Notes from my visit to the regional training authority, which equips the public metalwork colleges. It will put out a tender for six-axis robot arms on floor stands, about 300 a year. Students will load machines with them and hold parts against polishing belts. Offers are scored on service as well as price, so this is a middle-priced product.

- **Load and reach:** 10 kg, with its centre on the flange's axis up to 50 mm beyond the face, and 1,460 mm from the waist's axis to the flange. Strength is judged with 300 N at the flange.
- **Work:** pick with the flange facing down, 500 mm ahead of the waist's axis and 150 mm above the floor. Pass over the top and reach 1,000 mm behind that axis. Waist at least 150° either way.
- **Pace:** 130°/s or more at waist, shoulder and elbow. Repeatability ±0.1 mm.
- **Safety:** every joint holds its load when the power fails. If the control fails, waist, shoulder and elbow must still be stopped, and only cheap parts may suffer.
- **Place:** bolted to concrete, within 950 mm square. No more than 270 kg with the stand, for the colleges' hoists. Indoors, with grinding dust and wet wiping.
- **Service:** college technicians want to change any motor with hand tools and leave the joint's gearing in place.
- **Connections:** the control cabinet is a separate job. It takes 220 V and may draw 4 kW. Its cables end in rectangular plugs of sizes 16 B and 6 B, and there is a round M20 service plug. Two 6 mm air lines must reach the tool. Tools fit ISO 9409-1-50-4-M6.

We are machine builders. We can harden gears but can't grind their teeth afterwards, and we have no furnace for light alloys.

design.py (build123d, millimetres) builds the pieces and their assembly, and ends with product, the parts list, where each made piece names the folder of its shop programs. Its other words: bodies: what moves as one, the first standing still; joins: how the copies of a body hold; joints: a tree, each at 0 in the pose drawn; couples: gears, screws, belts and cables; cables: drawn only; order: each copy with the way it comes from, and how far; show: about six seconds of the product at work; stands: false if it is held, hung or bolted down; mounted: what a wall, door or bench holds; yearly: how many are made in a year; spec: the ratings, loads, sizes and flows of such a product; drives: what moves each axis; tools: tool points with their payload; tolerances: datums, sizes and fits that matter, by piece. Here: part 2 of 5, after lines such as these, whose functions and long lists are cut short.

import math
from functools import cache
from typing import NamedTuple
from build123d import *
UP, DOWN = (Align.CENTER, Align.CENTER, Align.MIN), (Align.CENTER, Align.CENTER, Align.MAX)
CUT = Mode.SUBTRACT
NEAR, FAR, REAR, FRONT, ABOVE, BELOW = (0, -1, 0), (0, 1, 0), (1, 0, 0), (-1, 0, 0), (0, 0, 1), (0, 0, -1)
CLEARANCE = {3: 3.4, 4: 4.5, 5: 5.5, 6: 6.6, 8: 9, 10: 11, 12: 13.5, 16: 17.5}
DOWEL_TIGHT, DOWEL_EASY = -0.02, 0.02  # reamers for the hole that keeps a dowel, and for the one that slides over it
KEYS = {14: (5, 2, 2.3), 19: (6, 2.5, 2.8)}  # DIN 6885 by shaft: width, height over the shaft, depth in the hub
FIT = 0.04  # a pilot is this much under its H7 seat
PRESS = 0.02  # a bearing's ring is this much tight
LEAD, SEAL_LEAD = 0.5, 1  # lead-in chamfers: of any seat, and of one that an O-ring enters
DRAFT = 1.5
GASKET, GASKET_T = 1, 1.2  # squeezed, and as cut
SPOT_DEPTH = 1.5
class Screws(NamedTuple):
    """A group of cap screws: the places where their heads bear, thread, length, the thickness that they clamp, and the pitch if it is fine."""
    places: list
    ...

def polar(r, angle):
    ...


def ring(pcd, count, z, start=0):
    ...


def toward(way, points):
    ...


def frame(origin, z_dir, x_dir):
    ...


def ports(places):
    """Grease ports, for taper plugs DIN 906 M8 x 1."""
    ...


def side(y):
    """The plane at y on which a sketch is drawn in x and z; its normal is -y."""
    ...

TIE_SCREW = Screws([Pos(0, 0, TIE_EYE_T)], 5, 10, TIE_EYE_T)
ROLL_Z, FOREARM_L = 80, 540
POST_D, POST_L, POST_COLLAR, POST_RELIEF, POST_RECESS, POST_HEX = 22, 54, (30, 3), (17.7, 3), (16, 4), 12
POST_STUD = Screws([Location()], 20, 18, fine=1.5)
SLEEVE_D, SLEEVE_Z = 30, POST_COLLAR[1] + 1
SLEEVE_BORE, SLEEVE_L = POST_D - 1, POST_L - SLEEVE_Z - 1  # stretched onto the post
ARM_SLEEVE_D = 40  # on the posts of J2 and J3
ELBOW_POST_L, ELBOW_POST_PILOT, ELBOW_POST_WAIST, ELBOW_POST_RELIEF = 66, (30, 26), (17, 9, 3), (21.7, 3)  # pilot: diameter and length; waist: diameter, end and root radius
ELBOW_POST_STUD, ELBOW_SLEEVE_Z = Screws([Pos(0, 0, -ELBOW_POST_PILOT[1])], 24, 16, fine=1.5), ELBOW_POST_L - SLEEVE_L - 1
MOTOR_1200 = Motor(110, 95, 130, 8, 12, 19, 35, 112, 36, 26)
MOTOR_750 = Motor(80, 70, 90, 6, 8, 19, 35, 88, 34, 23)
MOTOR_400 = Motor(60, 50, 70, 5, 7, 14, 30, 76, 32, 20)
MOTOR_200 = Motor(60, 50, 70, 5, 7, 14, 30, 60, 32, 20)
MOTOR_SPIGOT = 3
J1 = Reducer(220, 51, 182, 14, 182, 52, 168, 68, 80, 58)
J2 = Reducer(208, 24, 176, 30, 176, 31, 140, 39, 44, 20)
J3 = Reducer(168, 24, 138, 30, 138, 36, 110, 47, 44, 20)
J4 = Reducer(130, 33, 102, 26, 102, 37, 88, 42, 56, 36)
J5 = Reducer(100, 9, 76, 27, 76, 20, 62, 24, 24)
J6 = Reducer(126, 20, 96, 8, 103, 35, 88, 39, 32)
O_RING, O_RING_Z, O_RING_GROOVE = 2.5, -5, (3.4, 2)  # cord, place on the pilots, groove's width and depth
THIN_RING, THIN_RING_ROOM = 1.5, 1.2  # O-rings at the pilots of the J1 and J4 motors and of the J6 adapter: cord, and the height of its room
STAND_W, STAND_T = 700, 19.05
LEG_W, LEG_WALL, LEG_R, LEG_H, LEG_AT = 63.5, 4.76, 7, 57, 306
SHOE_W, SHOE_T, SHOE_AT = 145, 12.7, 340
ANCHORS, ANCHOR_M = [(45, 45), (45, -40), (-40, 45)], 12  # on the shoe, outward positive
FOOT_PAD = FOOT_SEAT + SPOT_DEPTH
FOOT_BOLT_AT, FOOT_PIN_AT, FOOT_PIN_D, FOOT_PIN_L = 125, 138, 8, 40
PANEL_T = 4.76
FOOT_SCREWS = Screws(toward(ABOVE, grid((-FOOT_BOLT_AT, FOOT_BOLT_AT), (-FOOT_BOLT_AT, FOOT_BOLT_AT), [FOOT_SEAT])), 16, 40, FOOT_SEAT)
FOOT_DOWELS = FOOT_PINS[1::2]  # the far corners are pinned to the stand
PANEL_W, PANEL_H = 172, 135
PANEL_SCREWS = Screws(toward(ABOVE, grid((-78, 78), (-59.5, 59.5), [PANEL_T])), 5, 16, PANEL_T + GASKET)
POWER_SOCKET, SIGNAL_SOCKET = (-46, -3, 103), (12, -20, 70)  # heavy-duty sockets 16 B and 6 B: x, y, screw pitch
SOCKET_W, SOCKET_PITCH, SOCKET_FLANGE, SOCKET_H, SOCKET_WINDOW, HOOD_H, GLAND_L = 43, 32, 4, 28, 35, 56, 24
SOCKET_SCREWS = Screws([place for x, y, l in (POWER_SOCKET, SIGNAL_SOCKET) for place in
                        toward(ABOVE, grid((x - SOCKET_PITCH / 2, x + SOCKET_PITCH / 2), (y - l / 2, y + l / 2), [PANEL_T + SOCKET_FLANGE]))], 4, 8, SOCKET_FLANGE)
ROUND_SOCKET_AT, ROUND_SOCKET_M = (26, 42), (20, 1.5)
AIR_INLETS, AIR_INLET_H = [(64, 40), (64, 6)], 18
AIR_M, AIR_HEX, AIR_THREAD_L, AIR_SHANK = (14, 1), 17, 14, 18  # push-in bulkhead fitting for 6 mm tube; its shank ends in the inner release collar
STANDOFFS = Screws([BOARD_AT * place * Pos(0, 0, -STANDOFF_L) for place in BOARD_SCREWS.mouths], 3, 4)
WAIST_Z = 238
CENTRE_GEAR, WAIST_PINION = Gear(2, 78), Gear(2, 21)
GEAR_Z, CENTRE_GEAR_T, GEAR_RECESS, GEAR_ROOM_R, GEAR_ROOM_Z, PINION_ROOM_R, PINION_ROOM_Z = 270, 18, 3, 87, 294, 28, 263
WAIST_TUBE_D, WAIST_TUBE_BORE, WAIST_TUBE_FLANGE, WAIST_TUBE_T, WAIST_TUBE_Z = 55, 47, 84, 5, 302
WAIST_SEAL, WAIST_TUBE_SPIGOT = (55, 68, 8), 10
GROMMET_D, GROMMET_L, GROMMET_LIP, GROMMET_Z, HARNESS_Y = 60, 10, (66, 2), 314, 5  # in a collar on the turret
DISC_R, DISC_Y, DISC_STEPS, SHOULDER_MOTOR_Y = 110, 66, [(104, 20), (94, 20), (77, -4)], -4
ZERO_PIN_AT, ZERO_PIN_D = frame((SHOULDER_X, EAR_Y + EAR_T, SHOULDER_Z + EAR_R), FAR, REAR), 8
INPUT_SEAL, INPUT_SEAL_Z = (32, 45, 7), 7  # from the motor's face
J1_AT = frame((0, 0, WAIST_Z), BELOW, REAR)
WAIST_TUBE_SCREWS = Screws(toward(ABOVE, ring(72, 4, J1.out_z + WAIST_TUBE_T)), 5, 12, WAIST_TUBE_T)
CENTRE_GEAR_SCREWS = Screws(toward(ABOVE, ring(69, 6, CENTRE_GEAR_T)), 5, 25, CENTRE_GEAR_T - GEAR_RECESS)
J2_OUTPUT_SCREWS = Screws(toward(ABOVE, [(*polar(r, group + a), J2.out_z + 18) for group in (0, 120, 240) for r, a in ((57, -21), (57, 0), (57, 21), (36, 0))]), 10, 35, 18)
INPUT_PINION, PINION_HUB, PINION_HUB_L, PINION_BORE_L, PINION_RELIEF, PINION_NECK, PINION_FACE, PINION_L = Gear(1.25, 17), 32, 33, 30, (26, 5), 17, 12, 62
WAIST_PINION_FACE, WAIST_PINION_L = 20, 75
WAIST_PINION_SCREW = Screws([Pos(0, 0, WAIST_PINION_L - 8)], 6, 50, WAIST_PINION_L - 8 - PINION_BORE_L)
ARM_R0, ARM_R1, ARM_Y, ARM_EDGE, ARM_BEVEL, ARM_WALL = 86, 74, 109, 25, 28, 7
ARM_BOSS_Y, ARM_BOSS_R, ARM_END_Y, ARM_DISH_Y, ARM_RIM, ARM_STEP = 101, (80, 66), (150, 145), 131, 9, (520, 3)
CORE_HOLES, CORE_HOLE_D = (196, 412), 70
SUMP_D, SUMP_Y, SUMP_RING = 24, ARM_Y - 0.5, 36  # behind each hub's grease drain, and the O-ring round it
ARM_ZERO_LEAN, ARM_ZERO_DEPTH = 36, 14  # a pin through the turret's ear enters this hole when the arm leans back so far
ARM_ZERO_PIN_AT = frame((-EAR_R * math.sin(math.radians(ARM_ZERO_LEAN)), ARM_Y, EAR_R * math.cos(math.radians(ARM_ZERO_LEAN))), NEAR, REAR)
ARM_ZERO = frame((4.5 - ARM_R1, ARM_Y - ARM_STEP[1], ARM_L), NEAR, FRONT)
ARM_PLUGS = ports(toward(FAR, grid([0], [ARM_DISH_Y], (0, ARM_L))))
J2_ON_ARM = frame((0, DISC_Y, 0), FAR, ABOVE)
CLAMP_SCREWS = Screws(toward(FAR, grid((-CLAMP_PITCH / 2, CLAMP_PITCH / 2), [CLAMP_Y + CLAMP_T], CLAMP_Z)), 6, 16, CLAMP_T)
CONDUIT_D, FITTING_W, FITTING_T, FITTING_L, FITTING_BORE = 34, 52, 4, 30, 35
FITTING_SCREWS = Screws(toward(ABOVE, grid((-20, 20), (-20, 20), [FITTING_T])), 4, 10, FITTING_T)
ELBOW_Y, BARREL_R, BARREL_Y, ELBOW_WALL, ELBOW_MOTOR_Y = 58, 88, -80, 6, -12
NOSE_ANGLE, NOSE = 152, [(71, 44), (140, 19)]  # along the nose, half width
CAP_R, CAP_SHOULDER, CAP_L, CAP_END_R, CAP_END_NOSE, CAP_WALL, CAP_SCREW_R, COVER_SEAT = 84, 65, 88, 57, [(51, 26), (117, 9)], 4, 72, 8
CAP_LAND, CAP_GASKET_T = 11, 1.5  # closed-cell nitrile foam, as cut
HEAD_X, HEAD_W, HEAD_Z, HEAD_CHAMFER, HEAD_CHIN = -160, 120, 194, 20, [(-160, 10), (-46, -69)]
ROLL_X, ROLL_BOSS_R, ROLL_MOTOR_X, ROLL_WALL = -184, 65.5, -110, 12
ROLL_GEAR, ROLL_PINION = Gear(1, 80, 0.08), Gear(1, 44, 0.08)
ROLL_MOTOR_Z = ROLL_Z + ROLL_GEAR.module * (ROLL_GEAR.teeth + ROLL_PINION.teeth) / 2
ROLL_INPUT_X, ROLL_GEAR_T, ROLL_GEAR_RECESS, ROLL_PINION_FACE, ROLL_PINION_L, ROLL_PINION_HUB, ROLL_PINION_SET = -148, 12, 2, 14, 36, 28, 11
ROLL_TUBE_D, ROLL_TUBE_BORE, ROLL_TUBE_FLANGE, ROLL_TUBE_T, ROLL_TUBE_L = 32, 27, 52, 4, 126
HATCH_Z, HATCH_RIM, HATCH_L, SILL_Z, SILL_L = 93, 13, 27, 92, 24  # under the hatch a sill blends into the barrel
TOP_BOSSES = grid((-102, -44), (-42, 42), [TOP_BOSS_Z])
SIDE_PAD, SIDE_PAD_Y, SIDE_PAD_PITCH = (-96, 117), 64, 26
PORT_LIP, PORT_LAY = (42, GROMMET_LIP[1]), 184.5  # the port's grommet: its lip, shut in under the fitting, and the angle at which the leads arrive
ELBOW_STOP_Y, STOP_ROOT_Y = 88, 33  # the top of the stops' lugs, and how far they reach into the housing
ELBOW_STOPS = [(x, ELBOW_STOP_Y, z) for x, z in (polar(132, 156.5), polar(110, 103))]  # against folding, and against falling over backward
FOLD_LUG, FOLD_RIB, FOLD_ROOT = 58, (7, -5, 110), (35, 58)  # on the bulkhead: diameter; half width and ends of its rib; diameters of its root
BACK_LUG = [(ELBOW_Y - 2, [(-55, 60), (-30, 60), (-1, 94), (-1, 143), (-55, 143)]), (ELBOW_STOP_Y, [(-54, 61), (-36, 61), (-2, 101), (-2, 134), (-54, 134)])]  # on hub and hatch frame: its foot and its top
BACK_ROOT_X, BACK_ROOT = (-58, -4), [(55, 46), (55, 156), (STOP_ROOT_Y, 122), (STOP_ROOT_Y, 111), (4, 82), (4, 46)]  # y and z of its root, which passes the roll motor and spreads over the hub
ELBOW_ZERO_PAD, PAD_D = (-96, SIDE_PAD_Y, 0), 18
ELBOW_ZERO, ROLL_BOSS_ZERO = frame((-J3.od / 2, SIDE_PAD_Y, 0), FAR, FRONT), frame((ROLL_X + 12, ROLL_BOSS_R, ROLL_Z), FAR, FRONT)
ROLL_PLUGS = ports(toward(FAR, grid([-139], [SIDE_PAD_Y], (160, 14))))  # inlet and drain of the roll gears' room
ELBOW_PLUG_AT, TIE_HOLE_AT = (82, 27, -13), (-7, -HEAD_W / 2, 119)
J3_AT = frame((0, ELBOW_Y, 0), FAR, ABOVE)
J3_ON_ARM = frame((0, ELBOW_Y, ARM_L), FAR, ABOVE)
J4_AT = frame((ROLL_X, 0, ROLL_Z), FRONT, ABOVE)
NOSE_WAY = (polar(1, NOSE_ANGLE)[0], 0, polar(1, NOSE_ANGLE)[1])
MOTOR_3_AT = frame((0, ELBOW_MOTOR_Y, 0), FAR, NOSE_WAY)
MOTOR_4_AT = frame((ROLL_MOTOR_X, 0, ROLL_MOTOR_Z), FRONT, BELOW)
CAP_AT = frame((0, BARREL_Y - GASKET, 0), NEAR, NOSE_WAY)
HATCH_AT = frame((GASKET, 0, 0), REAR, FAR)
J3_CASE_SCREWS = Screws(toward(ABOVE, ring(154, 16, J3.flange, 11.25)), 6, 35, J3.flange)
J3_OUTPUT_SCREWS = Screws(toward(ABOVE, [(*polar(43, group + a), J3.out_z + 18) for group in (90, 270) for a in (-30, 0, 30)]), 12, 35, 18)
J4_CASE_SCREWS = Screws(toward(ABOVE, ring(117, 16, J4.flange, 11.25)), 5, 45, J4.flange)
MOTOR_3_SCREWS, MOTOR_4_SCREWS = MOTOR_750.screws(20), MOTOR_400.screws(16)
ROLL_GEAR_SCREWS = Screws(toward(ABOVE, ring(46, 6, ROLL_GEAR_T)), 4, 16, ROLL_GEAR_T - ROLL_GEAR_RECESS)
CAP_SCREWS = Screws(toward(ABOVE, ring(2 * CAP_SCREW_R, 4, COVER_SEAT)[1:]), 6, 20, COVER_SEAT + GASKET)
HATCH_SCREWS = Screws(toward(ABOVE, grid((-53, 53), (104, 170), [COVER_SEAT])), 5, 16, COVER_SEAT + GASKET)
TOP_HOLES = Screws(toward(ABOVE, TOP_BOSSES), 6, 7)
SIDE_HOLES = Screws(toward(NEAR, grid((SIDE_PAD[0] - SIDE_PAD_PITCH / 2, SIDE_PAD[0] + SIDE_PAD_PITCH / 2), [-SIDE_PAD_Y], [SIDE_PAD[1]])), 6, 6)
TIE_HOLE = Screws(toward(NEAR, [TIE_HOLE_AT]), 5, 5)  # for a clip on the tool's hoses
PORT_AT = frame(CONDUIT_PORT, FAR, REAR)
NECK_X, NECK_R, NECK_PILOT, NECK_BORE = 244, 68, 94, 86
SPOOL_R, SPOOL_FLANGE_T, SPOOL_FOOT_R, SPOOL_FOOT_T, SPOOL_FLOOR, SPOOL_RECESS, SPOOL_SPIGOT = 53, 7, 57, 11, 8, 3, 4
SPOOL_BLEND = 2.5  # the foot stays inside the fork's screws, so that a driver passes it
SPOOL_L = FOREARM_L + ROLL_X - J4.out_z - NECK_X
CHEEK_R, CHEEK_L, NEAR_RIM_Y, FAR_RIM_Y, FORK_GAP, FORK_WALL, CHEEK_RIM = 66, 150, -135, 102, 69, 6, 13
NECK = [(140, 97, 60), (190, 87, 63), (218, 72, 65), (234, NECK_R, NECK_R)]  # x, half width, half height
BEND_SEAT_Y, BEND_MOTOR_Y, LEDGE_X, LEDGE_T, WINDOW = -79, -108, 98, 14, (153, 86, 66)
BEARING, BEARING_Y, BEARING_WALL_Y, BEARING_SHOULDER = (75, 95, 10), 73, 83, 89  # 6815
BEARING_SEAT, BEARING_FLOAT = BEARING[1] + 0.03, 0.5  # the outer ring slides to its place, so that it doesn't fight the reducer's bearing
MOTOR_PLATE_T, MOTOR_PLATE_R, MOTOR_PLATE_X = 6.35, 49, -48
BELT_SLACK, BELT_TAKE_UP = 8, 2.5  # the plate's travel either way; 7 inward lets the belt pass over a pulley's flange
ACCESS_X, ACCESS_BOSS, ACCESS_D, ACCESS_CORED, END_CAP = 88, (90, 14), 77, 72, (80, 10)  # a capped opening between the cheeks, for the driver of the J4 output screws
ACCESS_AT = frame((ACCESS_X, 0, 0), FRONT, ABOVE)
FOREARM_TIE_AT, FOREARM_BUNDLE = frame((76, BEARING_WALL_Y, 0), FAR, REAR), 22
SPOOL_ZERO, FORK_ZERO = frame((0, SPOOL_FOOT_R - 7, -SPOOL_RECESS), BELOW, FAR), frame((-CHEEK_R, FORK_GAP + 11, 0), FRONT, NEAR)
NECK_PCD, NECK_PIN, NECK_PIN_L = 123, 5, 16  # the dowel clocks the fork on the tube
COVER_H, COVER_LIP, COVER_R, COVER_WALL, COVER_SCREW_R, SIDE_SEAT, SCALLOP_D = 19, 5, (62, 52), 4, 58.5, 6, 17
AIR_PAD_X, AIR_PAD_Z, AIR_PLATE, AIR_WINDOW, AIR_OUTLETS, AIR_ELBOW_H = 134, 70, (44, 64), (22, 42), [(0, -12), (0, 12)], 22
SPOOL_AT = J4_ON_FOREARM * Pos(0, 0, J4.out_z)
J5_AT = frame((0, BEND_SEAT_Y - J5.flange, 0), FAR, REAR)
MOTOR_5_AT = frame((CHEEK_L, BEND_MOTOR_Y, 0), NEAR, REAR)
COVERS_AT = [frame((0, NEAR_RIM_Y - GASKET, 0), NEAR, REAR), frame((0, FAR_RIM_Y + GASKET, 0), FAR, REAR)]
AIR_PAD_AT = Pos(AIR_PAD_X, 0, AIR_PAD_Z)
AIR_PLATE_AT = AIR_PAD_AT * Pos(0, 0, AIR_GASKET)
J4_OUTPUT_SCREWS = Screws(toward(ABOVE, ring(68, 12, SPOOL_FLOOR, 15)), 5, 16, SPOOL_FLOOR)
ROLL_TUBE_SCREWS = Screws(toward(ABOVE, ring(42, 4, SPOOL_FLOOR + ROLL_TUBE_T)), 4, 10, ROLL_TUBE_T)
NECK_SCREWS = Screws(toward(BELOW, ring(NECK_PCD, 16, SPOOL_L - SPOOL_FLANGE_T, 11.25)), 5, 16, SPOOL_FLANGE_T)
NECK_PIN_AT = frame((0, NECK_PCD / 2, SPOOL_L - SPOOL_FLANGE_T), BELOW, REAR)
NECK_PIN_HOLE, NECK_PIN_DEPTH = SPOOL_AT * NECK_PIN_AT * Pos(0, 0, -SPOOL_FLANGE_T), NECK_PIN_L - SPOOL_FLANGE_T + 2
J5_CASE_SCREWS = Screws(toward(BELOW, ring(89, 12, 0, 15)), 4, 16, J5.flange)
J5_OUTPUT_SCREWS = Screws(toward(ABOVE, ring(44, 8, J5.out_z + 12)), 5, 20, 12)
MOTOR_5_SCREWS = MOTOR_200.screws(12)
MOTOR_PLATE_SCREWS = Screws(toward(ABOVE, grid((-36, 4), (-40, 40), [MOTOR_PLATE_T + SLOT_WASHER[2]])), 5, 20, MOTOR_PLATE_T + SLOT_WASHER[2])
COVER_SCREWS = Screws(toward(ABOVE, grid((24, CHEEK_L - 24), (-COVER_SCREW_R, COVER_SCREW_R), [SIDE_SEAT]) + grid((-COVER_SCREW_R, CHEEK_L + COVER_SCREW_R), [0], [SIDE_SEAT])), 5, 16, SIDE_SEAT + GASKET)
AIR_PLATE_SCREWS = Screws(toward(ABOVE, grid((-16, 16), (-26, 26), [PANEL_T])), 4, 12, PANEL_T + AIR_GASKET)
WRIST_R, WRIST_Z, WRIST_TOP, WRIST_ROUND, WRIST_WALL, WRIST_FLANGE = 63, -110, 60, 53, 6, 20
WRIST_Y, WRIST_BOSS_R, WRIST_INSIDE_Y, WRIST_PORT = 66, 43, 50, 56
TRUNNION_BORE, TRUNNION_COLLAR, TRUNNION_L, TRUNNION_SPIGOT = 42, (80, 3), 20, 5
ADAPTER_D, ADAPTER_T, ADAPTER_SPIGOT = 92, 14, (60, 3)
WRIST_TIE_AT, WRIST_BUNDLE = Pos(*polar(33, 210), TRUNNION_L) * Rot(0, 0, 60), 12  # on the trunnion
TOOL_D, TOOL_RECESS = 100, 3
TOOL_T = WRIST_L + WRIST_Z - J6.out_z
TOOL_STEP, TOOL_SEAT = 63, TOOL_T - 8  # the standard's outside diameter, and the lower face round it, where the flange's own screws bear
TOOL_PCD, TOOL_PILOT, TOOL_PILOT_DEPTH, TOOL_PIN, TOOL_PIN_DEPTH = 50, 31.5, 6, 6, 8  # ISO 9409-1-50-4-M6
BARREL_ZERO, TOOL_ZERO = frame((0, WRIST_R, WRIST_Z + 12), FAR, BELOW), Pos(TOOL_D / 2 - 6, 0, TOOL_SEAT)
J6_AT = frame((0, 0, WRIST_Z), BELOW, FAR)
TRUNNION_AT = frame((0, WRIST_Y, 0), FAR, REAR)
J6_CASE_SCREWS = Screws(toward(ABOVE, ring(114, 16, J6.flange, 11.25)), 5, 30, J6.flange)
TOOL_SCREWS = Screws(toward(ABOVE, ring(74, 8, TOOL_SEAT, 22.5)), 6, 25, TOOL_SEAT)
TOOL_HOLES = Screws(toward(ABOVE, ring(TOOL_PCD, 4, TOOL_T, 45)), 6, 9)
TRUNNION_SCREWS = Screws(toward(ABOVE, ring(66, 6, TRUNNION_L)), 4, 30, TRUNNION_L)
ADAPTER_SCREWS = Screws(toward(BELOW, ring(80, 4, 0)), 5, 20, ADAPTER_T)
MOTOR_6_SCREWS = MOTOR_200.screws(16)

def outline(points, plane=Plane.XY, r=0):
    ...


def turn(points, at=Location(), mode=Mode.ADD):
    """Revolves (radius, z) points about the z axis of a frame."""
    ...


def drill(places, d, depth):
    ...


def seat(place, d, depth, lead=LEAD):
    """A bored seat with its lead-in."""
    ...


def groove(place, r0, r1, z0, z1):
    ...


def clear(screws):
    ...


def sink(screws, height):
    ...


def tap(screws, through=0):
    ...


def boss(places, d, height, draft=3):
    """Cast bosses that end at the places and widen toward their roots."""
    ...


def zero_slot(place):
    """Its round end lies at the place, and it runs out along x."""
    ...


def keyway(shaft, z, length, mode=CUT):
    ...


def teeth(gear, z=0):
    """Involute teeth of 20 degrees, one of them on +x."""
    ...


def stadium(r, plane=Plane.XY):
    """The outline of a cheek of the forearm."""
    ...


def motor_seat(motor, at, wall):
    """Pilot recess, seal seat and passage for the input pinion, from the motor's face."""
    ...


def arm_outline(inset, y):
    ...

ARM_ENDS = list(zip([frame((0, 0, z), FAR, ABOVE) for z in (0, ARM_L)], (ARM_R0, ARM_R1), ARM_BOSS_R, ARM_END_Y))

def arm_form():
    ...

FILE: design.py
@cache
def arm_core():
    with BuildPart() as part:
        loft([arm_outline(ARM_WALL, ARM_Y + ARM_WALL), arm_outline(1 + ARM_WALL, ARM_Y + ARM_EDGE - 3),
              arm_outline(ARM_BEVEL + 4, ARM_Y + ARM_EDGE + ARM_BEVEL - ARM_WALL)], ruled=True)
        for end, r, *_ in ARM_ENDS:
            with Locations(end):
                Box(2 * r, 4 * r, 4 * ARM_Y, mode=CUT)
        with Locations(*CLAMP_SCREWS.places):
            Cone(7, 10, 26, align=DOWN, mode=CUT)
        with Locations(ARM_ZERO_PIN_AT):
            Cone(11, 14, ARM_ZERO_DEPTH + 7, align=DOWN, mode=CUT)
        with Locations(*toward(FAR, [(0, ARM_Y, z) for z in CORE_HOLES])):
            Cylinder(CORE_HOLE_D / 2, ARM_WALL + 1, align=UP)
    return part.part


def make_upper_arm():
    with BuildPart() as part:
        add(arm_form())
        add(arm_core(), mode=CUT)
        for at, unit, screws, y in ((J2_ON_ARM, J2, J2_OUTPUT_SCREWS, DISC_Y), (J3_ON_ARM, J3, J3_OUTPUT_SCREWS, ELBOW_Y)):
            seat(at * Pos(0, 0, ARM_BOSS_Y - y) * Rot(180, 0, 0), unit.out, y + unit.out_z - ARM_BOSS_Y)
            r, (wide, deep) = (SUMP_RING + O_RING) / 2, O_RING_GROOVE
            groove(at, r - wide / 2, r + wide / 2, unit.out_z, unit.out_z + deep)
            clear(screws.on(at))
            sink(screws.on(at), 20)
        tap(ARM_PLUGS, ARM_DISH_Y - SUMP_Y)
        tap(CLAMP_SCREWS)
        drill([ARM_ZERO_PIN_AT], ZERO_PIN_D, ARM_ZERO_DEPTH)
        zero_slot(ARM_ZERO)
    return part.part


# ---------------------------------------------------------------- elbow
def facets(r, nose, plane, corner=14):
    """The twelve-sided section of the elbow's barrel and cap, with the nose that hides the motor's leads on +x."""
    (root, wide), (tip, narrow) = nose
    points = [polar(r, a) for a in range(45, 316, 30)] + [(root, -wide), (tip, -narrow), (tip, narrow), (root, wide)]
    with BuildSketch(plane) as sketch:
        Polygon(*points, align=None)
        fillet([v for v in sketch.vertices() if v.X < root - 0.1], corner)
        fillet([v for v in sketch.vertices() if abs(v.X - root) < 0.1], corner / 2)
        fillet([v for v in sketch.vertices() if v.X > tip - 0.1], narrow * 0.9)
    return sketch.sketch


def cap_section(inset, plane):
    return facets(CAP_R - inset * 1.03, [(NOSE[0][0] - inset * 0.7, NOSE[0][1] - inset * 0.8), (NOSE[1][0] - inset, NOSE[1][1] - inset * 0.7)], plane)


def head_section(inset, z0, plane, side_inset=0):
    """The box on top of the elbow across x, with its bevelled upper edges."""
    w, top, c = HEAD_W / 2 - inset - side_inset, HEAD_Z - inset, HEAD_CHAMFER - 0.6 * inset - side_inset
    return outline([(-w, z0), (w, z0), (w, top - c), (w - c, top), (c - w, top), (-w, top - c)], plane, 5)


def head(inset, rear):
    with BuildPart() as part:
        (x0, z0), (x1, z1) = HEAD_CHIN
        for way in (NEAR, FAR):
            loft([outline([(x0 + d, z0 + 0.5 * d), (x1, z1 + 1.2 * d), (rear, z1 + 1.2 * d), (rear, HEAD_Z - d), (x0 + d + 8, HEAD_Z - d), (x0 + d, HEAD_Z - d - 8)], side(y))
                  for d, y in ((inset, 0), (inset + 1.2, way[1] * HEAD_W / 2))])
        extrude(head_section(inset - 0.01, -HEAD_Z, Plane.YZ.offset(2 * HEAD_X)), -3 * HEAD_X, dir=REAR, mode=Mode.INTERSECT)
    return part.part


def barrel_plane(y):
    return Plane((0, y, 0), NOSE_WAY, NEAR)


ROLL_SEAL_AT = frame((ROLL_MOTOR_X - ROLL_WALL, 0, ROLL_Z), FRONT, ABOVE)
ELBOW_PLUG = ports([frame(ELBOW_PLUG_AT, REAR, FAR)])
ELBOW_SOCKETS = toward(FAR, ELBOW_STOPS)
ELBOW_STUDS = ELBOW_POST_STUD._replace(places=[at * ELBOW_POST_STUD.places[0] for at in ELBOW_SOCKETS])


def block(x0, x1, z0, z1, y, r):
    return outline([(x0, z0), (x1, z0), (x1, z1), (x0, z1)], side(y), r)


def roll_pad():
    """The face that the roll motor seats on."""
    with BuildSketch(Plane(MOTOR_4_AT)) as sketch:
        RectangleRounded(MOTOR_400.side + 2, MOTOR_400.side + 2, 5)
    return sketch.sketch


def back_lug():
    with BuildPart() as part:
        loft([outline(points, side(y), 8) for y, points in BACK_LUG])
    return part.part


def stop_roots():
    """The stops' lugs go on inside the wall: one into the bulkhead, the other into the hub and the hatch's frame."""
    (x, _, z), (x0, x1), deep = ELBOW_STOPS[0], BACK_ROOT_X, HEAD_W / 2 - ELBOW_WALL + 1 - STOP_ROOT_Y
    with BuildPart() as part:
        with Locations(*toward(FAR, [(x, STOP_ROOT_Y, z)])):
            Cone(FOLD_ROOT[0] / 2, FOLD_ROOT[1] / 2, deep, align=UP)
        with Locations(J4_AT * ROLL_GEAR_ON_J4 * Pos(0, 0, ROLL_GEAR_T + 3)):  # room for the roll gear
            Cylinder(ROLL_GEAR.tip / 2 + 3, ROLL_GEAR_T, align=DOWN, mode=CUT)
        extrude(outline(BACK_ROOT, Plane.YZ.offset(x1)), x1 - x0, dir=FRONT)
    return part.part


@cache
def elbow_form():
    with BuildPart() as part:
        add(head(0, 0))
        loft([cap_section(-4, barrel_plane(0)), cap_section(-0.3, barrel_plane(BARREL_Y))])
        loft([cap_section(-4, barrel_plane(0)), cap_section(-2.6, barrel_plane(ELBOW_Y))])
        turn([(0, 0), (ROLL_BOSS_R, 0), (ROLL_BOSS_R, -24), (HEAD_W / 2 - 3, -40), (0, -40)], J4_AT)
        loft([outline([(-1, SILL_Z - 14), (SILL_L + d, SILL_Z - 14), (d, SILL_Z), (-1, SILL_Z)], side(y)) for y, d in ((-ELBOW_Y, 2.5), (0, 5), (ELBOW_Y, 2.5))], ruled=True)
        (x, _, z), (w, low, high) = ELBOW_STOPS[0], FOLD_RIB
        boss(ELBOW_SOCKETS[:1], FOLD_LUG, ELBOW_STOP_Y - ELBOW_Y + 3, DRAFT)
        loft([block(x - w, x + w, low, high, ELBOW_Y - 2, 3), block(x - w + 1, x + w - 1, z - FOLD_LUG / 3, z + FOLD_LUG / 3, ELBOW_STOP_Y - 2, 3)])
        add(back_lug())
        with Locations(J3_AT):  # the reducer's flange seats here
            Cylinder(J3.od / 2 + 2, ELBOW_STOP_Y, align=UP, mode=CUT)
        for x, y, z in TOP_BOSSES[1::2]:  # each pair of bosses is joined by a rib
            with BuildSketch(Plane.XY.offset(z)):
                with BuildLine():
                    for way in (1, -1):
                        ThreePointArc((x - 8 * way, y * way), (x, (y + 8) * way), (x + 8 * way, y * way))
                        ThreePointArc((x + 8 * way, y * way), (x + 9 * way, 0), (x + 8 * way, -y * way))
                make_face()
        extrude(amount=24, dir=BELOW)
        fillet(part.edges(Select.NEW), 2)
        with BuildSketch(side(-SIDE_PAD_Y)):
            with Locations(SIDE_PAD):
                SlotCenterToCenter(SIDE_PAD_PITCH, 18)
        extrude(amount=-8)
        fillet(part.edges(Select.NEW), 3)
        boss(ROLL_PLUGS.places + toward(FAR, [ELBOW_ZERO_PAD]), PAD_D, 8)
        extrude(outline([(x, y) for x, y, _ in ring(FITTING_W * 1.47, 4, 0, 45)], Plane(PORT_AT), 8), 8, dir=NEAR)
    return part.part


@cache
def elbow_cores():
    inside = HEAD_W / 2 - ELBOW_WALL
    with BuildPart() as main:
        add(head(ELBOW_WALL, -HATCH_RIM - 4))
        extrude(head_section(ELBOW_WALL, HATCH_Z + 5, Plane.YZ, HATCH_RIM - ELBOW_WALL), 30, dir=FRONT)
        extrude(roll_pad(), 6, mode=CUT)
        with Locations(MOTOR_3_AT):  # hub round the reducer
            Cylinder(BARREL_R - 3, 100, align=UP, mode=CUT)
        extrude(cap_section(ELBOW_WALL - 1, barrel_plane(BARREL_Y)), -BARREL_Y - inside + 4, dir=FAR)
        with Locations(MOTOR_3_AT):
            Cylinder(BARREL_R - 12, ELBOW_MOTOR_Y - BARREL_Y - 10, align=DOWN)
        with Locations((ROLL_MOTOR_X - 3, 0, 0)):  # the bulkhead runs from wall to wall and into the nose, and keeps the roll gears' grease from the motors
            Box(200, 200, 500, align=(Align.MAX, Align.CENTER, Align.CENTER), mode=CUT)
        with Locations(*CAP_SCREWS.on(CAP_AT).mouths):
            Cylinder(10, 26, align=DOWN, mode=CUT)
        with Locations(*SIDE_HOLES.places):
            Cone(9, 12, 20, align=DOWN, mode=CUT)
        add(stop_roots(), mode=CUT)
    with BuildPart() as gears:
        add(head(ELBOW_WALL, 0))
        with Locations((ROLL_MOTOR_X - ROLL_WALL, 0, 0)):
            Box(200, 200, 500, align=(Align.MIN, Align.CENTER, Align.CENTER), mode=CUT)
        with Locations(J4_AT):
            Cylinder(J4.pilot / 2 - 4, 34, align=DOWN)
        add(stop_roots(), mode=CUT)
    with BuildPart() as hub:
        turn([(0, 0), (J3.pilot / 2 - 3, 0), (J3.pilot / 2 - 4, -29), (J3.pilot / 2 - 6, -29), (J3.pilot / 2 - 8, -48), (0, -50)], J3_AT)
    return main.part, gears.part, hub.part


def make_elbow_housing():
    with BuildPart() as part:
        add(elbow_form())
        add(elbow_cores(), mode=CUT)
        seat(J3_AT, J3.pilot, J3.depth + 2, SEAL_LEAD)
        tap(J3_CASE_SCREWS.on(J3_AT))
        motor_seat(MOTOR_750, MOTOR_3_AT, 26)
        tap(MOTOR_3_SCREWS.on(MOTOR_3_AT))
        tap(CAP_SCREWS.on(CAP_AT))
        seat(J4_AT, J4.pilot, J4.depth + 1, SEAL_LEAD)
        tap(J4_CASE_SCREWS.on(J4_AT))
        seat(ROLL_SEAL_AT, INPUT_SEAL[1], INPUT_SEAL[2])
        drill([ROLL_SEAL_AT], ROLL_TUBE_D + 4, ROLL_WALL)
        drill([MOTOR_4_AT * Rot(180, 0, 0)], MOTOR_400.pilot, ROLL_WALL)
        drill([MOTOR_4_AT * Rot(180, 0, 0)], MOTOR_400.pilot + 4, THIN_RING_ROOM)
        tap(MOTOR_4_SCREWS.on(MOTOR_4_AT), ROLL_WALL)
        tap(HATCH_SCREWS.on(HATCH_AT))
        tap(TOP_HOLES)
        tap(SIDE_HOLES)
        tap(TIE_HOLE)
        for at in ELBOW_SOCKETS:
            seat(at, *ELBOW_POST_PILOT)
        tap(ELBOW_STUDS)
        tap(ROLL_PLUGS, 11)
        zero_slot(ELBOW_ZERO)
        zero_slot(ROLL_BOSS_ZERO)
        drill([PORT_AT], *PORT_LIP)
        seat(PORT_AT * Pos(0, 0, -PORT_LIP[1]), FITTING_BORE, GROMMET_L)
        tap(FITTING_SCREWS.on(PORT_AT), 11)
        sink(ELBOW_PLUG, 6)
        tap(ELBOW_PLUG)
        drill(ELBOW_PLUG.places, ELBOW_PLUG.tap_drill, 26)
    return part.part


def scallops(screws, d, height, lift):
    """Cuts drafted pockets over sunk screws; inside a cover it leaves the wall round them."""
    with Locations(*[place * Pos(0, 0, lift) for place in screws.places]):
        Cone(d / 2, d / 2 + height * 0.035, height, align=UP, mode=CUT)


def cover_from(skin, room, screws):
    with BuildPart() as part:
        add(skin)
        add(room, mode=CUT)
        clear(screws)
        sink(screws, SPOT_DEPTH)
    return part.part


def soften(part, shoulder, r):
    """Rounds a cover's crown and the crease at its shoulder."""
    fillet(part.edges().filter_by_position(Axis.Z, shoulder - 0.1, shoulder + 0.1) + part.edges().group_by(Axis.Z)[-1], r)


@cache
def cap_shell():
    with BuildPart() as skin:
        loft([cap_section(0, Plane.XY), cap_section(2.5, Plane.XY.offset(CAP_SHOULDER)), facets(CAP_END_R, CAP_END_NOSE, Plane.XY.offset(CAP_L))], ruled=True)
        soften(skin, CAP_SHOULDER, 6)
        scallops(CAP_SCREWS, 24, CAP_L, SPOT_DEPTH)
    with BuildPart() as room:
        loft([cap_section(CAP_WALL + 1, Plane.XY), cap_section(CAP_WALL + 3.5, Plane.XY.offset(CAP_SHOULDER - 2)),
              facets(CAP_END_R - 2, [(u - 2, v - 1) for u, v in CAP_END_NOSE], Plane.XY.offset(CAP_L - CAP_WALL))], ruled=True)
        scallops(CAP_SCREWS, 32, CAP_L + 4, -CAP_SCREWS.grip)
    return skin.part, room.part


def make_elbow_cap():
    with BuildPart() as part:
        add(cover_from(*cap_shell(), CAP_SCREWS))
        with Locations(*CAP_SCREWS.mouths):
            Cylinder(CAP_LAND / 2, GASKET, align=UP)
        clear(CAP_SCREWS)
    return part.part


def notches(reach, z):
    """Cuts the rear cover's corners away, as far as reach inside their screws."""
    for place in HATCH_SCREWS.places:
        x, y, _ = place.position
        with BuildSketch(Plane.XY.offset(z)) as notch:
            with Locations((x + math.copysign(24 - reach, x), y + math.copysign(24 - reach, y - ROLL_MOTOR_Z))):
                RectangleRounded(48, 48, reach)
        extrude(notch.sketch, HATCH_L, taper=-2, mode=CUT)


@cache
def hatch_shell():
    with BuildPart() as skin:
        loft([head_section(inset, HATCH_Z + inset, Plane.XY.offset(z)) for inset, z in ((0.6, 0), (1.4, HATCH_L - 10), (10, HATCH_L))], ruled=True)
        soften(skin, HATCH_L - 10, 4)
        notches(8, COVER_SEAT + SPOT_DEPTH)
    with BuildPart() as room:
        loft([head_section(inset, HATCH_Z + inset, Plane.XY.offset(z)) for inset, z in ((5.5, 0), (6.3, HATCH_L - 11), (12, HATCH_L - CAP_WALL))], ruled=True)
        notches(12.5, -1)
    return skin.part, room.part


def make_rear_cover():
    return cover_from(*hatch_shell(), HATCH_SCREWS)


# ---------------------------------------------------------------- forearm
def fork_gap(half, r):
    """The room between the cheeks, round the cross tube; it opens upward and downward for draft."""
    with BuildPart() as part:
        wide = half + 2 * CHEEK_R * math.tan(math.radians(DRAFT))
        extrude(outline([(-half, 0), (-wide, -2 * CHEEK_R), (wide, -2 * CHEEK_R), (half, 0), (wide, 2 * CHEEK_R), (-wide, 2 * CHEEK_R)], Plane.YZ.offset(CHEEK_L - 12)), 2 * CHEEK_L, dir=FRONT)
        with Locations(frame((CHEEK_L, 0, 0), FAR, REAR)):
            Cylinder(r, 2 * FAR_RIM_Y, mode=CUT)
    return part.part

def neck_sections(inset):
    sections = []
    for x, wide, high in NECK:
        with BuildSketch(Plane.YZ.offset(x)) as section:
            Ellipse(wide - inset + 0.01, high - inset)
        sections.append(section.sketch)
    return sections


NECK_AT = frame((NECK_X, 0, 0), REAR, ABOVE)


@cache
def fork_form():
    with BuildPart() as part:
        extrude(stadium(CHEEK_R, side(NEAR_RIM_Y)), FAR_RIM_Y - NEAR_RIM_Y, dir=FAR)
        loft(neck_sections(0))
        fillet(part.edges(Select.NEW), 20)
        add(fork_gap(FORK_GAP, CHEEK_R - 2), mode=CUT)
        with Locations(ACCESS_AT):
            Cylinder(ACCESS_BOSS[0] / 2, 30, align=DOWN)
            Cylinder(ACCESS_BOSS[0] / 2, 4, align=UP, mode=CUT)
        turn([(0, 0), (NECK_R + 0.3, 0), (NECK_R + 0.3, -11), (NECK_R - 8, -16), (0, -16)], NECK_AT)
        with BuildSketch(Plane(AIR_PAD_AT)):
            RectangleRounded(AIR_PLATE[0] + 2, AIR_PLATE[1] + 2, 6)
        extrude(amount=-20, taper=-3)
    return part.part


@cache
def fork_core():
    with BuildPart() as part:
        extrude(stadium(CHEEK_R - FORK_WALL - 1, side(NEAR_RIM_Y + 16)), FAR_RIM_Y - NEAR_RIM_Y - 32, dir=FAR)
        extrude(stadium(CHEEK_R - CHEEK_RIM, side(NEAR_RIM_Y)), FAR_RIM_Y - NEAR_RIM_Y, dir=FAR)
        with BuildPart(mode=CUT):  # the cheeks' inner walls and the cross tube
            with Locations((CHEEK_L - 12, BEND_SEAT_Y + 1, 0)):
                Box(2 * CHEEK_L, BEARING_WALL_Y - BEND_SEAT_Y - 1, 3 * CHEEK_R, align=(Align.MAX, Align.MIN, Align.CENTER))
            with Locations(frame((CHEEK_L, 0, 0), FAR, REAR)):
                Cylinder(CHEEK_R - FORK_WALL - 2, 2 * FAR_RIM_Y, mode=CUT)
        with BuildSketch(side(BEND_MOTOR_Y)):  # ledge for the motor plate
            with Locations((LEDGE_X, 0)):
                Rectangle(CHEEK_L, 3 * CHEEK_R, align=(Align.MIN, Align.CENTER))
            with Locations((WINDOW[0], 0)):
                RectangleRounded(*WINDOW[1:], 8, mode=CUT)
        extrude(amount=-LEDGE_T, mode=CUT)
        with Locations(J5_AT * Pos(0, 0, J5.flange)):  # the reducer's seat
            Cylinder(J5.od / 2 + 1, 6, align=UP, mode=CUT)
        loft(neck_sections(FORK_WALL + 2)[:3])
        with Locations(NECK_AT):
            Cylinder(NECK_BORE / 2, 40, align=DOWN)
        with Locations(frame((0, 0, 0), NEAR, REAR)):
            Cylinder(J5.nose / 2 - 3, -NEAR_RIM_Y, align=UP)
            Cylinder(BEARING_SHOULDER / 2 - 3, FAR_RIM_Y, align=DOWN)
        add(fork_gap(FORK_GAP - 1, CHEEK_R - 2), mode=CUT)
        with Locations(ACCESS_AT):
            Cylinder(ACCESS_BOSS[0] / 2, ACCESS_BOSS[1], align=DOWN, mode=CUT)
            Cylinder(ACCESS_CORED / 2, 30, align=DOWN)
        with BuildSketch(Plane(AIR_PAD_AT)):
            RectangleRounded(*AIR_WINDOW, 7)
        extrude(amount=-24)
    return part.part


def make_forearm_fork():
    with BuildPart() as part:
        add(fork_form())
        add(fork_core(), mode=CUT)
        seat(NECK_AT, NECK_PILOT, SPOOL_SPIGOT + 1)
        tap(NECK_SCREWS.on(SPOOL_AT))
        drill([NECK_PIN_HOLE], NECK_PIN + DOWEL_TIGHT, NECK_PIN_DEPTH)
        seat(ACCESS_AT, END_CAP[0], END_CAP[1] + 1, SEAL_LEAD)
        drill([ACCESS_AT], ACCESS_D, 24)
        zero_slot(FORK_ZERO)
        tap(TIE_SCREW.on(FOREARM_TIE_AT))
        seat(frame((0, BEND_SEAT_Y, 0), NEAR, REAR), J5.nose, 14)
        tap(J5_CASE_SCREWS.on(J5_AT), 11)
        tap(MOTOR_PLATE_SCREWS.on(MOTOR_5_AT), LEDGE_T)
        support = frame((0, BEARING_WALL_Y, 0), FAR, REAR)
        seat(support, BEARING_SEAT, BEARING_WALL_Y - BEARING_Y + BEARING_FLOAT)
        drill([support], BEARING_SHOULDER, 20)
        for at in COVERS_AT:
            tap(COVER_SCREWS.on(at))
        tap(AIR_PLATE_SCREWS.on(AIR_PLATE_AT))
    return part.part


@cache
def side_shell():
    with BuildPart() as skin:
        loft([stadium(COVER_R[0], Plane.XY.offset(COVER_LIP)), stadium(COVER_R[1], Plane.XY.offset(COVER_H))])
        fillet(skin.edges().group_by(Axis.Z)[-1], 14)
        extrude(stadium(CHEEK_R - 0.5), COVER_LIP, taper=2)
        scallops(COVER_SCREWS, SCALLOP_D, COVER_H, SPOT_DEPTH)
    with BuildPart() as room:
        loft([stadium(COVER_R[0] - 2), stadium(COVER_R[1] - 2.5, Plane.XY.offset(COVER_H - COVER_WALL))])
        fillet(room.edges().group_by(Axis.Z)[-1], 14 - COVER_WALL)
        scallops(COVER_SCREWS, SCALLOP_D + 8, COVER_H + 4, -COVER_SCREWS.grip)
    return skin.part, room.part


def make_side_cover():
    return cover_from(*side_shell(), COVER_SCREWS)


# ---------------------------------------------------------------- wrist
def dome(inset, z0):
    with BuildPart() as part:
        with Locations((0, 0, z0)):
            Cylinder(WRIST_R - inset, WRIST_TOP - inset - z0, align=UP)
        fillet(part.edges().group_by(Axis.Z)[-1], WRIST_ROUND - inset)
    return part.part


@cache
def wrist_form():
    with BuildPart() as part:
        add(dome(0, WRIST_Z))
        with Locations(frame((0, 0, 0), FAR, REAR)):
            Cylinder(WRIST_BOSS_R, 2 * WRIST_Y)
    return part.part


@cache
def wrist_core():
    with BuildPart() as part:
        add(dome(WRIST_WALL, WRIST_Z + WRIST_FLANGE))
        for way in (NEAR, FAR):
            with Locations(frame((0, way[1] * WRIST_INSIDE_Y, 0), way, REAR)):
                Cylinder(WRIST_BOSS_R - 2, WRIST_Y, align=UP, mode=CUT)
        with Locations((0, 0, WRIST_Z)):
            Cylinder(J6.pilot / 2 - 2.5, WRIST_FLANGE + 1, align=UP)
        with Locations(TRUNNION_AT):
            Cylinder(WRIST_PORT / 2 - 3, WRIST_Y, align=DOWN)
    return part.part


def make_wrist_barrel():
    with BuildPart() as part:
        add(wrist_form())
        add(wrist_core(), mode=CUT)
        seat(J6_AT, J6.pilot, WRIST_FLANGE + 1)
        tap(J6_CASE_SCREWS.on(J6_AT))
        seat(frame((0, -WRIST_Y, 0), NEAR, REAR), J5.out, WRIST_Y + BEND_SEAT_Y - J5.flange + J5.out_z)
        clear(J5_OUTPUT_SCREWS.on(J5_AT))
        sink(J5_OUTPUT_SCREWS.on(J5_AT), 6)
        seat(TRUNNION_AT, WRIST_PORT, WRIST_Y - WRIST_INSIDE_Y + 1)
        tap(TRUNNION_SCREWS.on(TRUNNION_AT))
        zero_slot(BARREL_ZERO)
    return part.part


# ---------------------------------------------------------------- turned pieces: (radius, z) round their sections
C = LEAD
STUD_R, POST_SOCKET_Z = POST_STUD.m / 2, POST_L - POST_RECESS[1]
POST_DRILL_Z = POST_SOCKET_Z - POST_HEX - 4  # room for the broach's chips
STOP_POST = [(0, -POST_STUD.length), (STUD_R - 1, -POST_STUD.length), (STUD_R, 1 - POST_STUD.length), (STUD_R, -POST_RELIEF[1]), (POST_RELIEF[0] / 2, -POST_RELIEF[1]), (POST_RELIEF[0] / 2, 0),
             (POST_COLLAR[0] / 2, 0), (POST_COLLAR[0] / 2, POST_COLLAR[1]), (POST_D / 2 + 1, POST_COLLAR[1]), (POST_D / 2, SLEEVE_Z), (POST_D / 2, POST_L - C), (POST_D / 2 - C, POST_L),
             (POST_RECESS[0] / 2, POST_L), (POST_RECESS[0] / 2, POST_SOCKET_Z), (POST_HEX / 2 - 0.1, POST_SOCKET_Z), (POST_HEX / 2 - 0.1, POST_DRILL_Z), (0, POST_DRILL_Z)]


def elbow_post_section():
    """Stud, pilot and waist, under the head of the other posts."""
    (pilot, deep), (waist, end, _), (relief, wide) = ELBOW_POST_PILOT, ELBOW_POST_WAIST, ELBOW_POST_RELIEF
    r, stud, tip = (pilot - FIT) / 2, ELBOW_POST_STUD.m / 2, -deep - ELBOW_POST_STUD.length
    return [(0, tip), (stud - 1, tip), (stud, tip + 1), (stud, -deep - wide), (relief / 2, -deep - wide), (relief / 2, -deep), (r - C, -deep), (r, C - deep), (r, -C), (r - C, 0),
            (waist / 2, 0), (waist / 2, end), (POST_D / 2, ELBOW_SLEEVE_Z), *[(radius, z + ELBOW_POST_L - POST_L) for radius, z in STOP_POST[10:]]]


def tube_section(d, bore, flange, t, length, pilot=0, pilot_l=0):
    """A cable tube: its flange below z = 0, its mouths eased for the cables, its tip tapered to enter a lip seal."""
    r, b, p = (d - FIT) / 2, bore / 2, (pilot - FIT) / 2
    root = [(p, 0), (p, pilot_l - 1), (r, pilot_l + 1)] if pilot else [(r, 0)]
    return [(b + 1.5, -t), (flange / 2 - C, -t), (flange / 2, C - t), (flange / 2, 0), *root, (r, length - 2), (r - 0.7, length), (b + 0.8, length), (b, length - 0.8), (b, 1.5 - t)]


def pinion_section(gear, face, length, neck):
    r, (relief, wide) = MOTOR_750.shaft / 2, PINION_RELIEF
    stem = [(PINION_HUB / 2, PINION_HUB_L - 2), (PINION_HUB / 2 - 0.7, PINION_HUB_L), (neck / 2, PINION_HUB_L)] if neck < PINION_HUB else []
    return [(r + C, 0), (PINION_HUB / 2 - C, 0), (PINION_HUB / 2, C), *stem, (neck / 2, length - face), (gear.tip / 2, length - face), (gear.tip / 2, length - C), (gear.tip / 2 - C, length),
            (3.3, length), (3.3, PINION_BORE_L), (relief / 2, PINION_BORE_L), (relief / 2, PINION_BORE_L - wide), (r, PINION_BORE_L - wide), (r, C)]


def wheel_section(gear, t, unit, recess):
    r, hub = gear.tip / 2, unit.hub / 2
    return [(hub + C, 0), (r - C, 0), (r, C), (r, t - C), (r - C, t), (unit.bore / 2, t), (unit.bore / 2, recess), (hub, recess), (hub, C)]


ELBOW_POST = elbow_post_section()
WAIST_TUBE = tube_section(WAIST_TUBE_D, WAIST_TUBE_BORE, WAIST_TUBE_FLANGE, WAIST_TUBE_T, WAIST_TUBE_Z - WAIST_Z + J1.out_z, J1.bore, WAIST_TUBE_SPIGOT)
WAIST_TUBE_GROOVE = (J1.bore / 2 - O_RING_GROOVE[1], J1.bore / 2, (WAIST_TUBE_SPIGOT - O_RING_GROOVE[0]) / 2, (WAIST_TUBE_SPIGOT + O_RING_GROOVE[0]) / 2)
ROLL_TUBE = tube_section(ROLL_TUBE_D, ROLL_TUBE_BORE, ROLL_TUBE_FLANGE, ROLL_TUBE_T, ROLL_TUBE_L)
WAIST_PINION_BLANK = pinion_section(WAIST_PINION, WAIST_PINION_FACE, WAIST_PINION_L, PINION_HUB)
INPUT_PINION_BLANK = pinion_section(INPUT_PINION, PINION_FACE, PINION_L, PINION_NECK)
CENTRE_GEAR_BLANK = wheel_section(CENTRE_GEAR, CENTRE_GEAR_T, J1, GEAR_RECESS)
ROLL_GEAR_BLANK = wheel_section(ROLL_GEAR, ROLL_GEAR_T, J4, ROLL_GEAR_RECESS)
ROLL_PINION_BLANK = [(7 + C, 0), (ROLL_PINION_HUB / 2 - C, 0), (ROLL_PINION_HUB / 2, C), (ROLL_PINION_HUB / 2, ROLL_PINION_L - ROLL_PINION_FACE), (ROLL_PINION.tip / 2, ROLL_PINION_L - ROLL_PINION_FACE),
                     (ROLL_PINION.tip / 2, ROLL_PINION_L - C), (ROLL_PINION.tip / 2 - C, ROLL_PINION_L), (7, ROLL_PINION_L), (7, C)]
SPOOL = [(J4.out / 2 + C, -SPOOL_RECESS), (SPOOL_FOOT_R - 1, -SPOOL_RECESS), (SPOOL_FOOT_R, 1 - SPOOL_RECESS), (SPOOL_FOOT_R, SPOOL_FOOT_T - SPOOL_RECESS - 1), (SPOOL_FOOT_R - 1, SPOOL_FOOT_T - SPOOL_RECESS),
         (SPOOL_R, SPOOL_FOOT_T - SPOOL_RECESS), (SPOOL_R, SPOOL_L - SPOOL_FLANGE_T), (NECK_R - 1, SPOOL_L - SPOOL_FLANGE_T), (NECK_R, SPOOL_L - SPOOL_FLANGE_T + 1), (NECK_R, SPOOL_L - C), (NECK_R - C, SPOOL_L),
         ((NECK_PILOT - FIT) / 2, SPOOL_L), ((NECK_PILOT - FIT) / 2, SPOOL_L + SPOOL_SPIGOT - C), ((NECK_PILOT - FIT) / 2 - C, SPOOL_L + SPOOL_SPIGOT), (NECK_BORE / 2, SPOOL_L + SPOOL_SPIGOT),
         (NECK_BORE / 2, SPOOL_FLOOR), (ROLL_TUBE_D / 2 + C, SPOOL_FLOOR), (ROLL_TUBE_D / 2, SPOOL_FLOOR - C), (ROLL_TUBE_D / 2, 0), (J4.out / 2, 0), (J4.out / 2, C - SPOOL_RECESS)]
TRUNNION = [(TRUNNION_BORE / 2 + 1.5, -TRUNNION_SPIGOT), ((WRIST_PORT - FIT) / 2 - C, -TRUNNION_SPIGOT), ((WRIST_PORT - FIT) / 2, C - TRUNNION_SPIGOT), ((WRIST_PORT - FIT) / 2, 0), (BEARING[0] / 2 - C, 0), ((BEARING[0] + PRESS) / 2, C),
            ((BEARING[0] + PRESS) / 2, TRUNNION_L - TRUNNION_COLLAR[1]), (TRUNNION_COLLAR[0] / 2, TRUNNION_L - TRUNNION_COLLAR[1]), (TRUNNION_COLLAR[0] / 2, TRUNNION_L - C), (TRUNNION_COLLAR[0] / 2 - C, TRUNNION_L),
            (TRUNNION_BORE / 2 + 3, TRUNNION_L), (TRUNNION_BORE / 2, TRUNNION_L - 3), (TRUNNION_BORE / 2, 1.5 - TRUNNION_SPIGOT)]
ADAPTER_SEAL_Z = ADAPTER_T + ADAPTER_SPIGOT[1] - INPUT_SEAL[2]
ADAPTER = [(MOTOR_200.pilot / 2 + C, 0), (ADAPTER_D / 2 - C, 0), (ADAPTER_D / 2, C), (ADAPTER_D / 2, ADAPTER_T), ((ADAPTER_SPIGOT[0] - FIT) / 2, ADAPTER_T), ((ADAPTER_SPIGOT[0] - FIT) / 2, ADAPTER_T + ADAPTER_SPIGOT[1] - C),
           ((ADAPTER_SPIGOT[0] - FIT) / 2 - C, ADAPTER_T + ADAPTER_SPIGOT[1]), (INPUT_SEAL[1] / 2 + C, ADAPTER_T + ADAPTER_SPIGOT[1]), (INPUT_SEAL[1] / 2, ADAPTER_T + ADAPTER_SPIGOT[1] - C),
           (INPUT_SEAL[1] / 2, ADAPTER_SEAL_Z), (J6.hub / 2 + 2, ADAPTER_SEAL_Z), (J6.hub / 2 + 2, MOTOR_SPIGOT + 1), (MOTOR_200.pilot / 2, MOTOR_SPIGOT + 1), (MOTOR_200.pilot / 2, C)]
TOOL_FLANGE = [(J6.out / 2 + C, -TOOL_RECESS), (TOOL_D / 2 - C, -TOOL_RECESS), (TOOL_D / 2, C - TOOL_RECESS), (TOOL_D / 2, TOOL_SEAT - 1), (TOOL_D / 2 - 1, TOOL_SEAT), (TOOL_STEP / 2 - C, TOOL_SEAT), (TOOL_STEP / 2 - C, TOOL_SEAT + 1), (TOOL_STEP / 2, TOOL_SEAT + 1 + C),
               (TOOL_STEP / 2, TOOL_T - C), (TOOL_STEP / 2 - C, TOOL_T), (TOOL_PILOT / 2 + C, TOOL_T), (TOOL_PILOT / 2, TOOL_T - C),
               (TOOL_PILOT / 2, TOOL_T - TOOL_PILOT_DEPTH), (12.5, TOOL_T - TOOL_PILOT_DEPTH), (12.5, 0), (J6.out / 2, 0), (J6.out / 2, C - TOOL_RECESS)]
ROLL_TUBE_AT = SPOOL_AT * Pos(0, 0, SPOOL_FLOOR) * Rot(180, 0, 0)
WAIST_TUBE_AT = J1_AT * Pos(0, 0, J1.out_z) * Rot(180, 0, 0)
ROLL_PINION_SET_SCREW = Screws([frame((MOTOR_400.shaft / 2 + KEYS[14][1] + 5, 0, ROLL_PINION_SET), REAR, FAR)], 5, 5)
TOOL_PIN_AT = Pos(TOOL_PCD / 2, 0, TOOL_T)


def cut_teeth(gear, z, face):
    """The flanks are hobbed with backlash and run as hardened, where a gear shop would grind them"""
    with BuildPart() as gaps:
        with Locations((0, 0, z)):
            Cylinder(gear.tip / 2 + 1, face, align=UP)
        extrude(teeth(gear, z), face, dir=ABOVE, mode=CUT)
    add(gaps.part, mode=CUT)


def blend(part, radius, levels, r):
    """Rounds the corners of a turned piece that lie on this radius, at these heights."""
    fillet(part.edges().filter_by(GeomType.CIRCLE).filter_by(lambda edge: abs(edge.radius - radius) < 0.01 and round(edge.arc_center.Z, 2) in levels), r)


def post_socket(length):
    with BuildSketch(Plane.XY.offset(length - POST_RECESS[1])) as socket:
        RegularPolygon(POST_HEX / 2, 6, major_radius=False)
    extrude(socket.sketch, -POST_HEX, mode=CUT)


def make_stop_post():
    with BuildPart() as part:
        turn(STOP_POST)
        post_socket(POST_L)
    return part.part


def make_elbow_stop_post():
    waist, _, root = ELBOW_POST_WAIST
    with BuildPart() as part:
        turn(ELBOW_POST)
        blend(part, waist / 2, [0], root)
        post_socket(ELBOW_POST_L)
    return part.part


def make_stop_sleeve():
    return plain_ring(SLEEVE_D / 2, SLEEVE_BORE / 2, (0, SLEEVE_L))


def make_arm_buffer():
    return plain_ring(ARM_SLEEVE_D / 2, SLEEVE_BORE / 2, (0, SLEEVE_L))


def make_waist_cable_tube():
    with BuildPart() as part:
        turn(WAIST_TUBE)
        groove(Location(), *WAIST_TUBE_GROOVE)
        clear(WAIST_TUBE_SCREWS.on(WAIST_TUBE_AT.inverse() * J1_AT))
    return part.part


def make_roll_cable_tube():
    with BuildPart() as part:
        turn(ROLL_TUBE)
        clear(ROLL_TUBE_SCREWS.on(ROLL_TUBE_AT.inverse() * SPOOL_AT))
    return part.part


def make_waist_pinion():
    with BuildPart() as part:
        turn(WAIST_PINION_BLANK)
        cut_teeth(WAIST_PINION, WAIST_PINION_L - WAIST_PINION_FACE, WAIST_PINION_FACE)
        keyway(MOTOR_1200.shaft, 0, PINION_BORE_L - PINION_RELIEF[1])
        sink(WAIST_PINION_SCREW, 10)
    return part.part


def make_input_pinion():
    with BuildPart() as part:
        turn(INPUT_PINION_BLANK)
        cut_teeth(INPUT_PINION, PINION_L - PINION_FACE, PINION_FACE)
        keyway(MOTOR_750.shaft, 0, PINION_BORE_L - PINION_RELIEF[1])
    return part.part


def make_centre_gear():
    with BuildPart() as part:
        turn(CENTRE_GEAR_BLANK)
        cut_teeth(CENTRE_GEAR, 0, CENTRE_GEAR_T)
        clear(CENTRE_GEAR_SCREWS)
    return part.part


def make_roll_gear():
    with BuildPart() as part:
        turn(ROLL_GEAR_BLANK)
        cut_teeth(ROLL_GEAR, 0, ROLL_GEAR_T)
        clear(ROLL_GEAR_SCREWS)
    return part.part


def make_roll_pinion():
    with BuildPart() as part:
        turn(ROLL_PINION_BLANK)
        cut_teeth(ROLL_PINION, ROLL_PINION_L - ROLL_PINION_FACE, ROLL_PINION_FACE)
        keyway(MOTOR_400.shaft, 0, ROLL_PINION_L)
        tap(ROLL_PINION_SET_SCREW, 6)
    return part.part


def make_forearm_tube():
    with BuildPart() as part:
        turn(SPOOL)
        blend(part, SPOOL_R, [SPOOL_FOOT_T - SPOOL_RECESS, SPOOL_L - SPOOL_FLANGE_T], SPOOL_BLEND)
        clear(J4_OUTPUT_SCREWS)
        clear(NECK_SCREWS)
        tap(ROLL_TUBE_SCREWS, SPOOL_FLOOR)
        drill([NECK_PIN_AT], NECK_PIN + DOWEL_EASY, SPOOL_FLANGE_T)
        zero_slot(SPOOL_ZERO)
    return part.part


def make_wrist_trunnion():
    with BuildPart() as part:
        turn(TRUNNION)
        clear(TRUNNION_SCREWS)
        tap(TIE_SCREW.on(WRIST_TIE_AT))
    return part.part


def make_motor_adapter():
    with BuildPart() as part:
        turn(ADAPTER)
        clear(ADAPTER_SCREWS)
        tap(MOTOR_6_SCREWS, ADAPTER_T)
    return part.part


def make_tool_flange():
    with BuildPart() as part:
        turn(TOOL_FLANGE)
        clear(TOOL_SCREWS)
        tap(TOOL_HOLES)
        drill([TOOL_PIN_AT], TOOL_PIN, TOOL_PIN_DEPTH)
        zero_slot(TOOL_ZERO)
    return part.part


# ---------------------------------------------------------------- plate, sheet and tube
def make_stand_plate():
    with BuildPart() as part:
        with BuildSketch():
            RectangleRounded(STAND_W, STAND_W, 4)
        extrude(amount=STAND_T)
        tap(FOOT_SCREWS.on(Pos(0, 0, STAND_T)), STAND_T)
        drill(FOOT_DOWELS, FOOT_PIN_D + DOWEL_TIGHT, FOOT_PAD)
    return part.part


def make_stand_leg():
    with BuildPart() as part:
        with BuildSketch():
            RectangleRounded(LEG_W, LEG_W, LEG_R)
            RectangleRounded(LEG_W - 2 * LEG_WALL, LEG_W - 2 * LEG_WALL, LEG_R - LEG_WALL, mode=CUT)
        extrude(amount=LEG_H)
    return part.part


def make_stand_shoe():
    with BuildPart() as part:
        with BuildSketch():
            RectangleRounded(SHOE_W, SHOE_W, 3)
            with Locations(*ANCHORS, (LEG_AT - SHOE_AT, LEG_AT - SHOE_AT)):  # the last one vents the leg
                Circle(CLEARANCE[ANCHOR_M] / 2, mode=CUT)
        extrude(amount=SHOE_T)
    return part.part


def make_connector_plate():
    with BuildPart() as part:
        with BuildSketch():
            RectangleRounded(PANEL_W, PANEL_H, 5)
            for x, y, pitch in (POWER_SOCKET, SIGNAL_SOCKET):
                with Locations((x, y)):
                    RectangleRounded(SOCKET_WINDOW, pitch - 18, 3, mode=CUT)
        extrude(amount=PANEL_T)
        clear(PANEL_SCREWS)
        tap(SOCKET_SCREWS, PANEL_T)
        tap(STANDOFFS, PANEL_T)
        drill([Pos(*ROUND_SOCKET_AT, PANEL_T)], ROUND_SOCKET_M[0], PANEL_T)
        drill([Pos(*at, PANEL_T) for at in AIR_INLETS], AIR_M[0], PANEL_T)
    return part.part


def make_air_plate():
    with BuildPart() as part:
        with BuildSketch():
            RectangleRounded(*AIR_PLATE, 5)
        extrude(amount=PANEL_T)
        clear(AIR_PLATE_SCREWS)
        drill([Pos(*at, PANEL_T) for at in AIR_OUTLETS], AIR_M[0], PANEL_T)
    return part.part


def make_motor_plate():
    with BuildPart() as part:
        with BuildSketch() as sketch:
            Circle(MOTOR_PLATE_R)
            Rectangle(-MOTOR_PLATE_X, 2 * MOTOR_PLATE_R, align=(Align.MAX, Align.CENTER))
            fillet(sketch.vertices().group_by(Axis.X)[0], 4)
            Circle(MOTOR_200.pilot / 2 + 0.15, mode=CUT)
            with Locations(*[(p.position.X + (BELT_SLACK - BELT_TAKE_UP) / 2, p.position.Y) for p in MOTOR_PLATE_SCREWS.places]):  # slots that set the belt's tension
                SlotCenterToCenter(BELT_SLACK + BELT_TAKE_UP, CLEARANCE[5], mode=CUT)
        extrude(amount=MOTOR_PLATE_T)
        tap(MOTOR_5_SCREWS, MOTOR_PLATE_T)
    return part.part
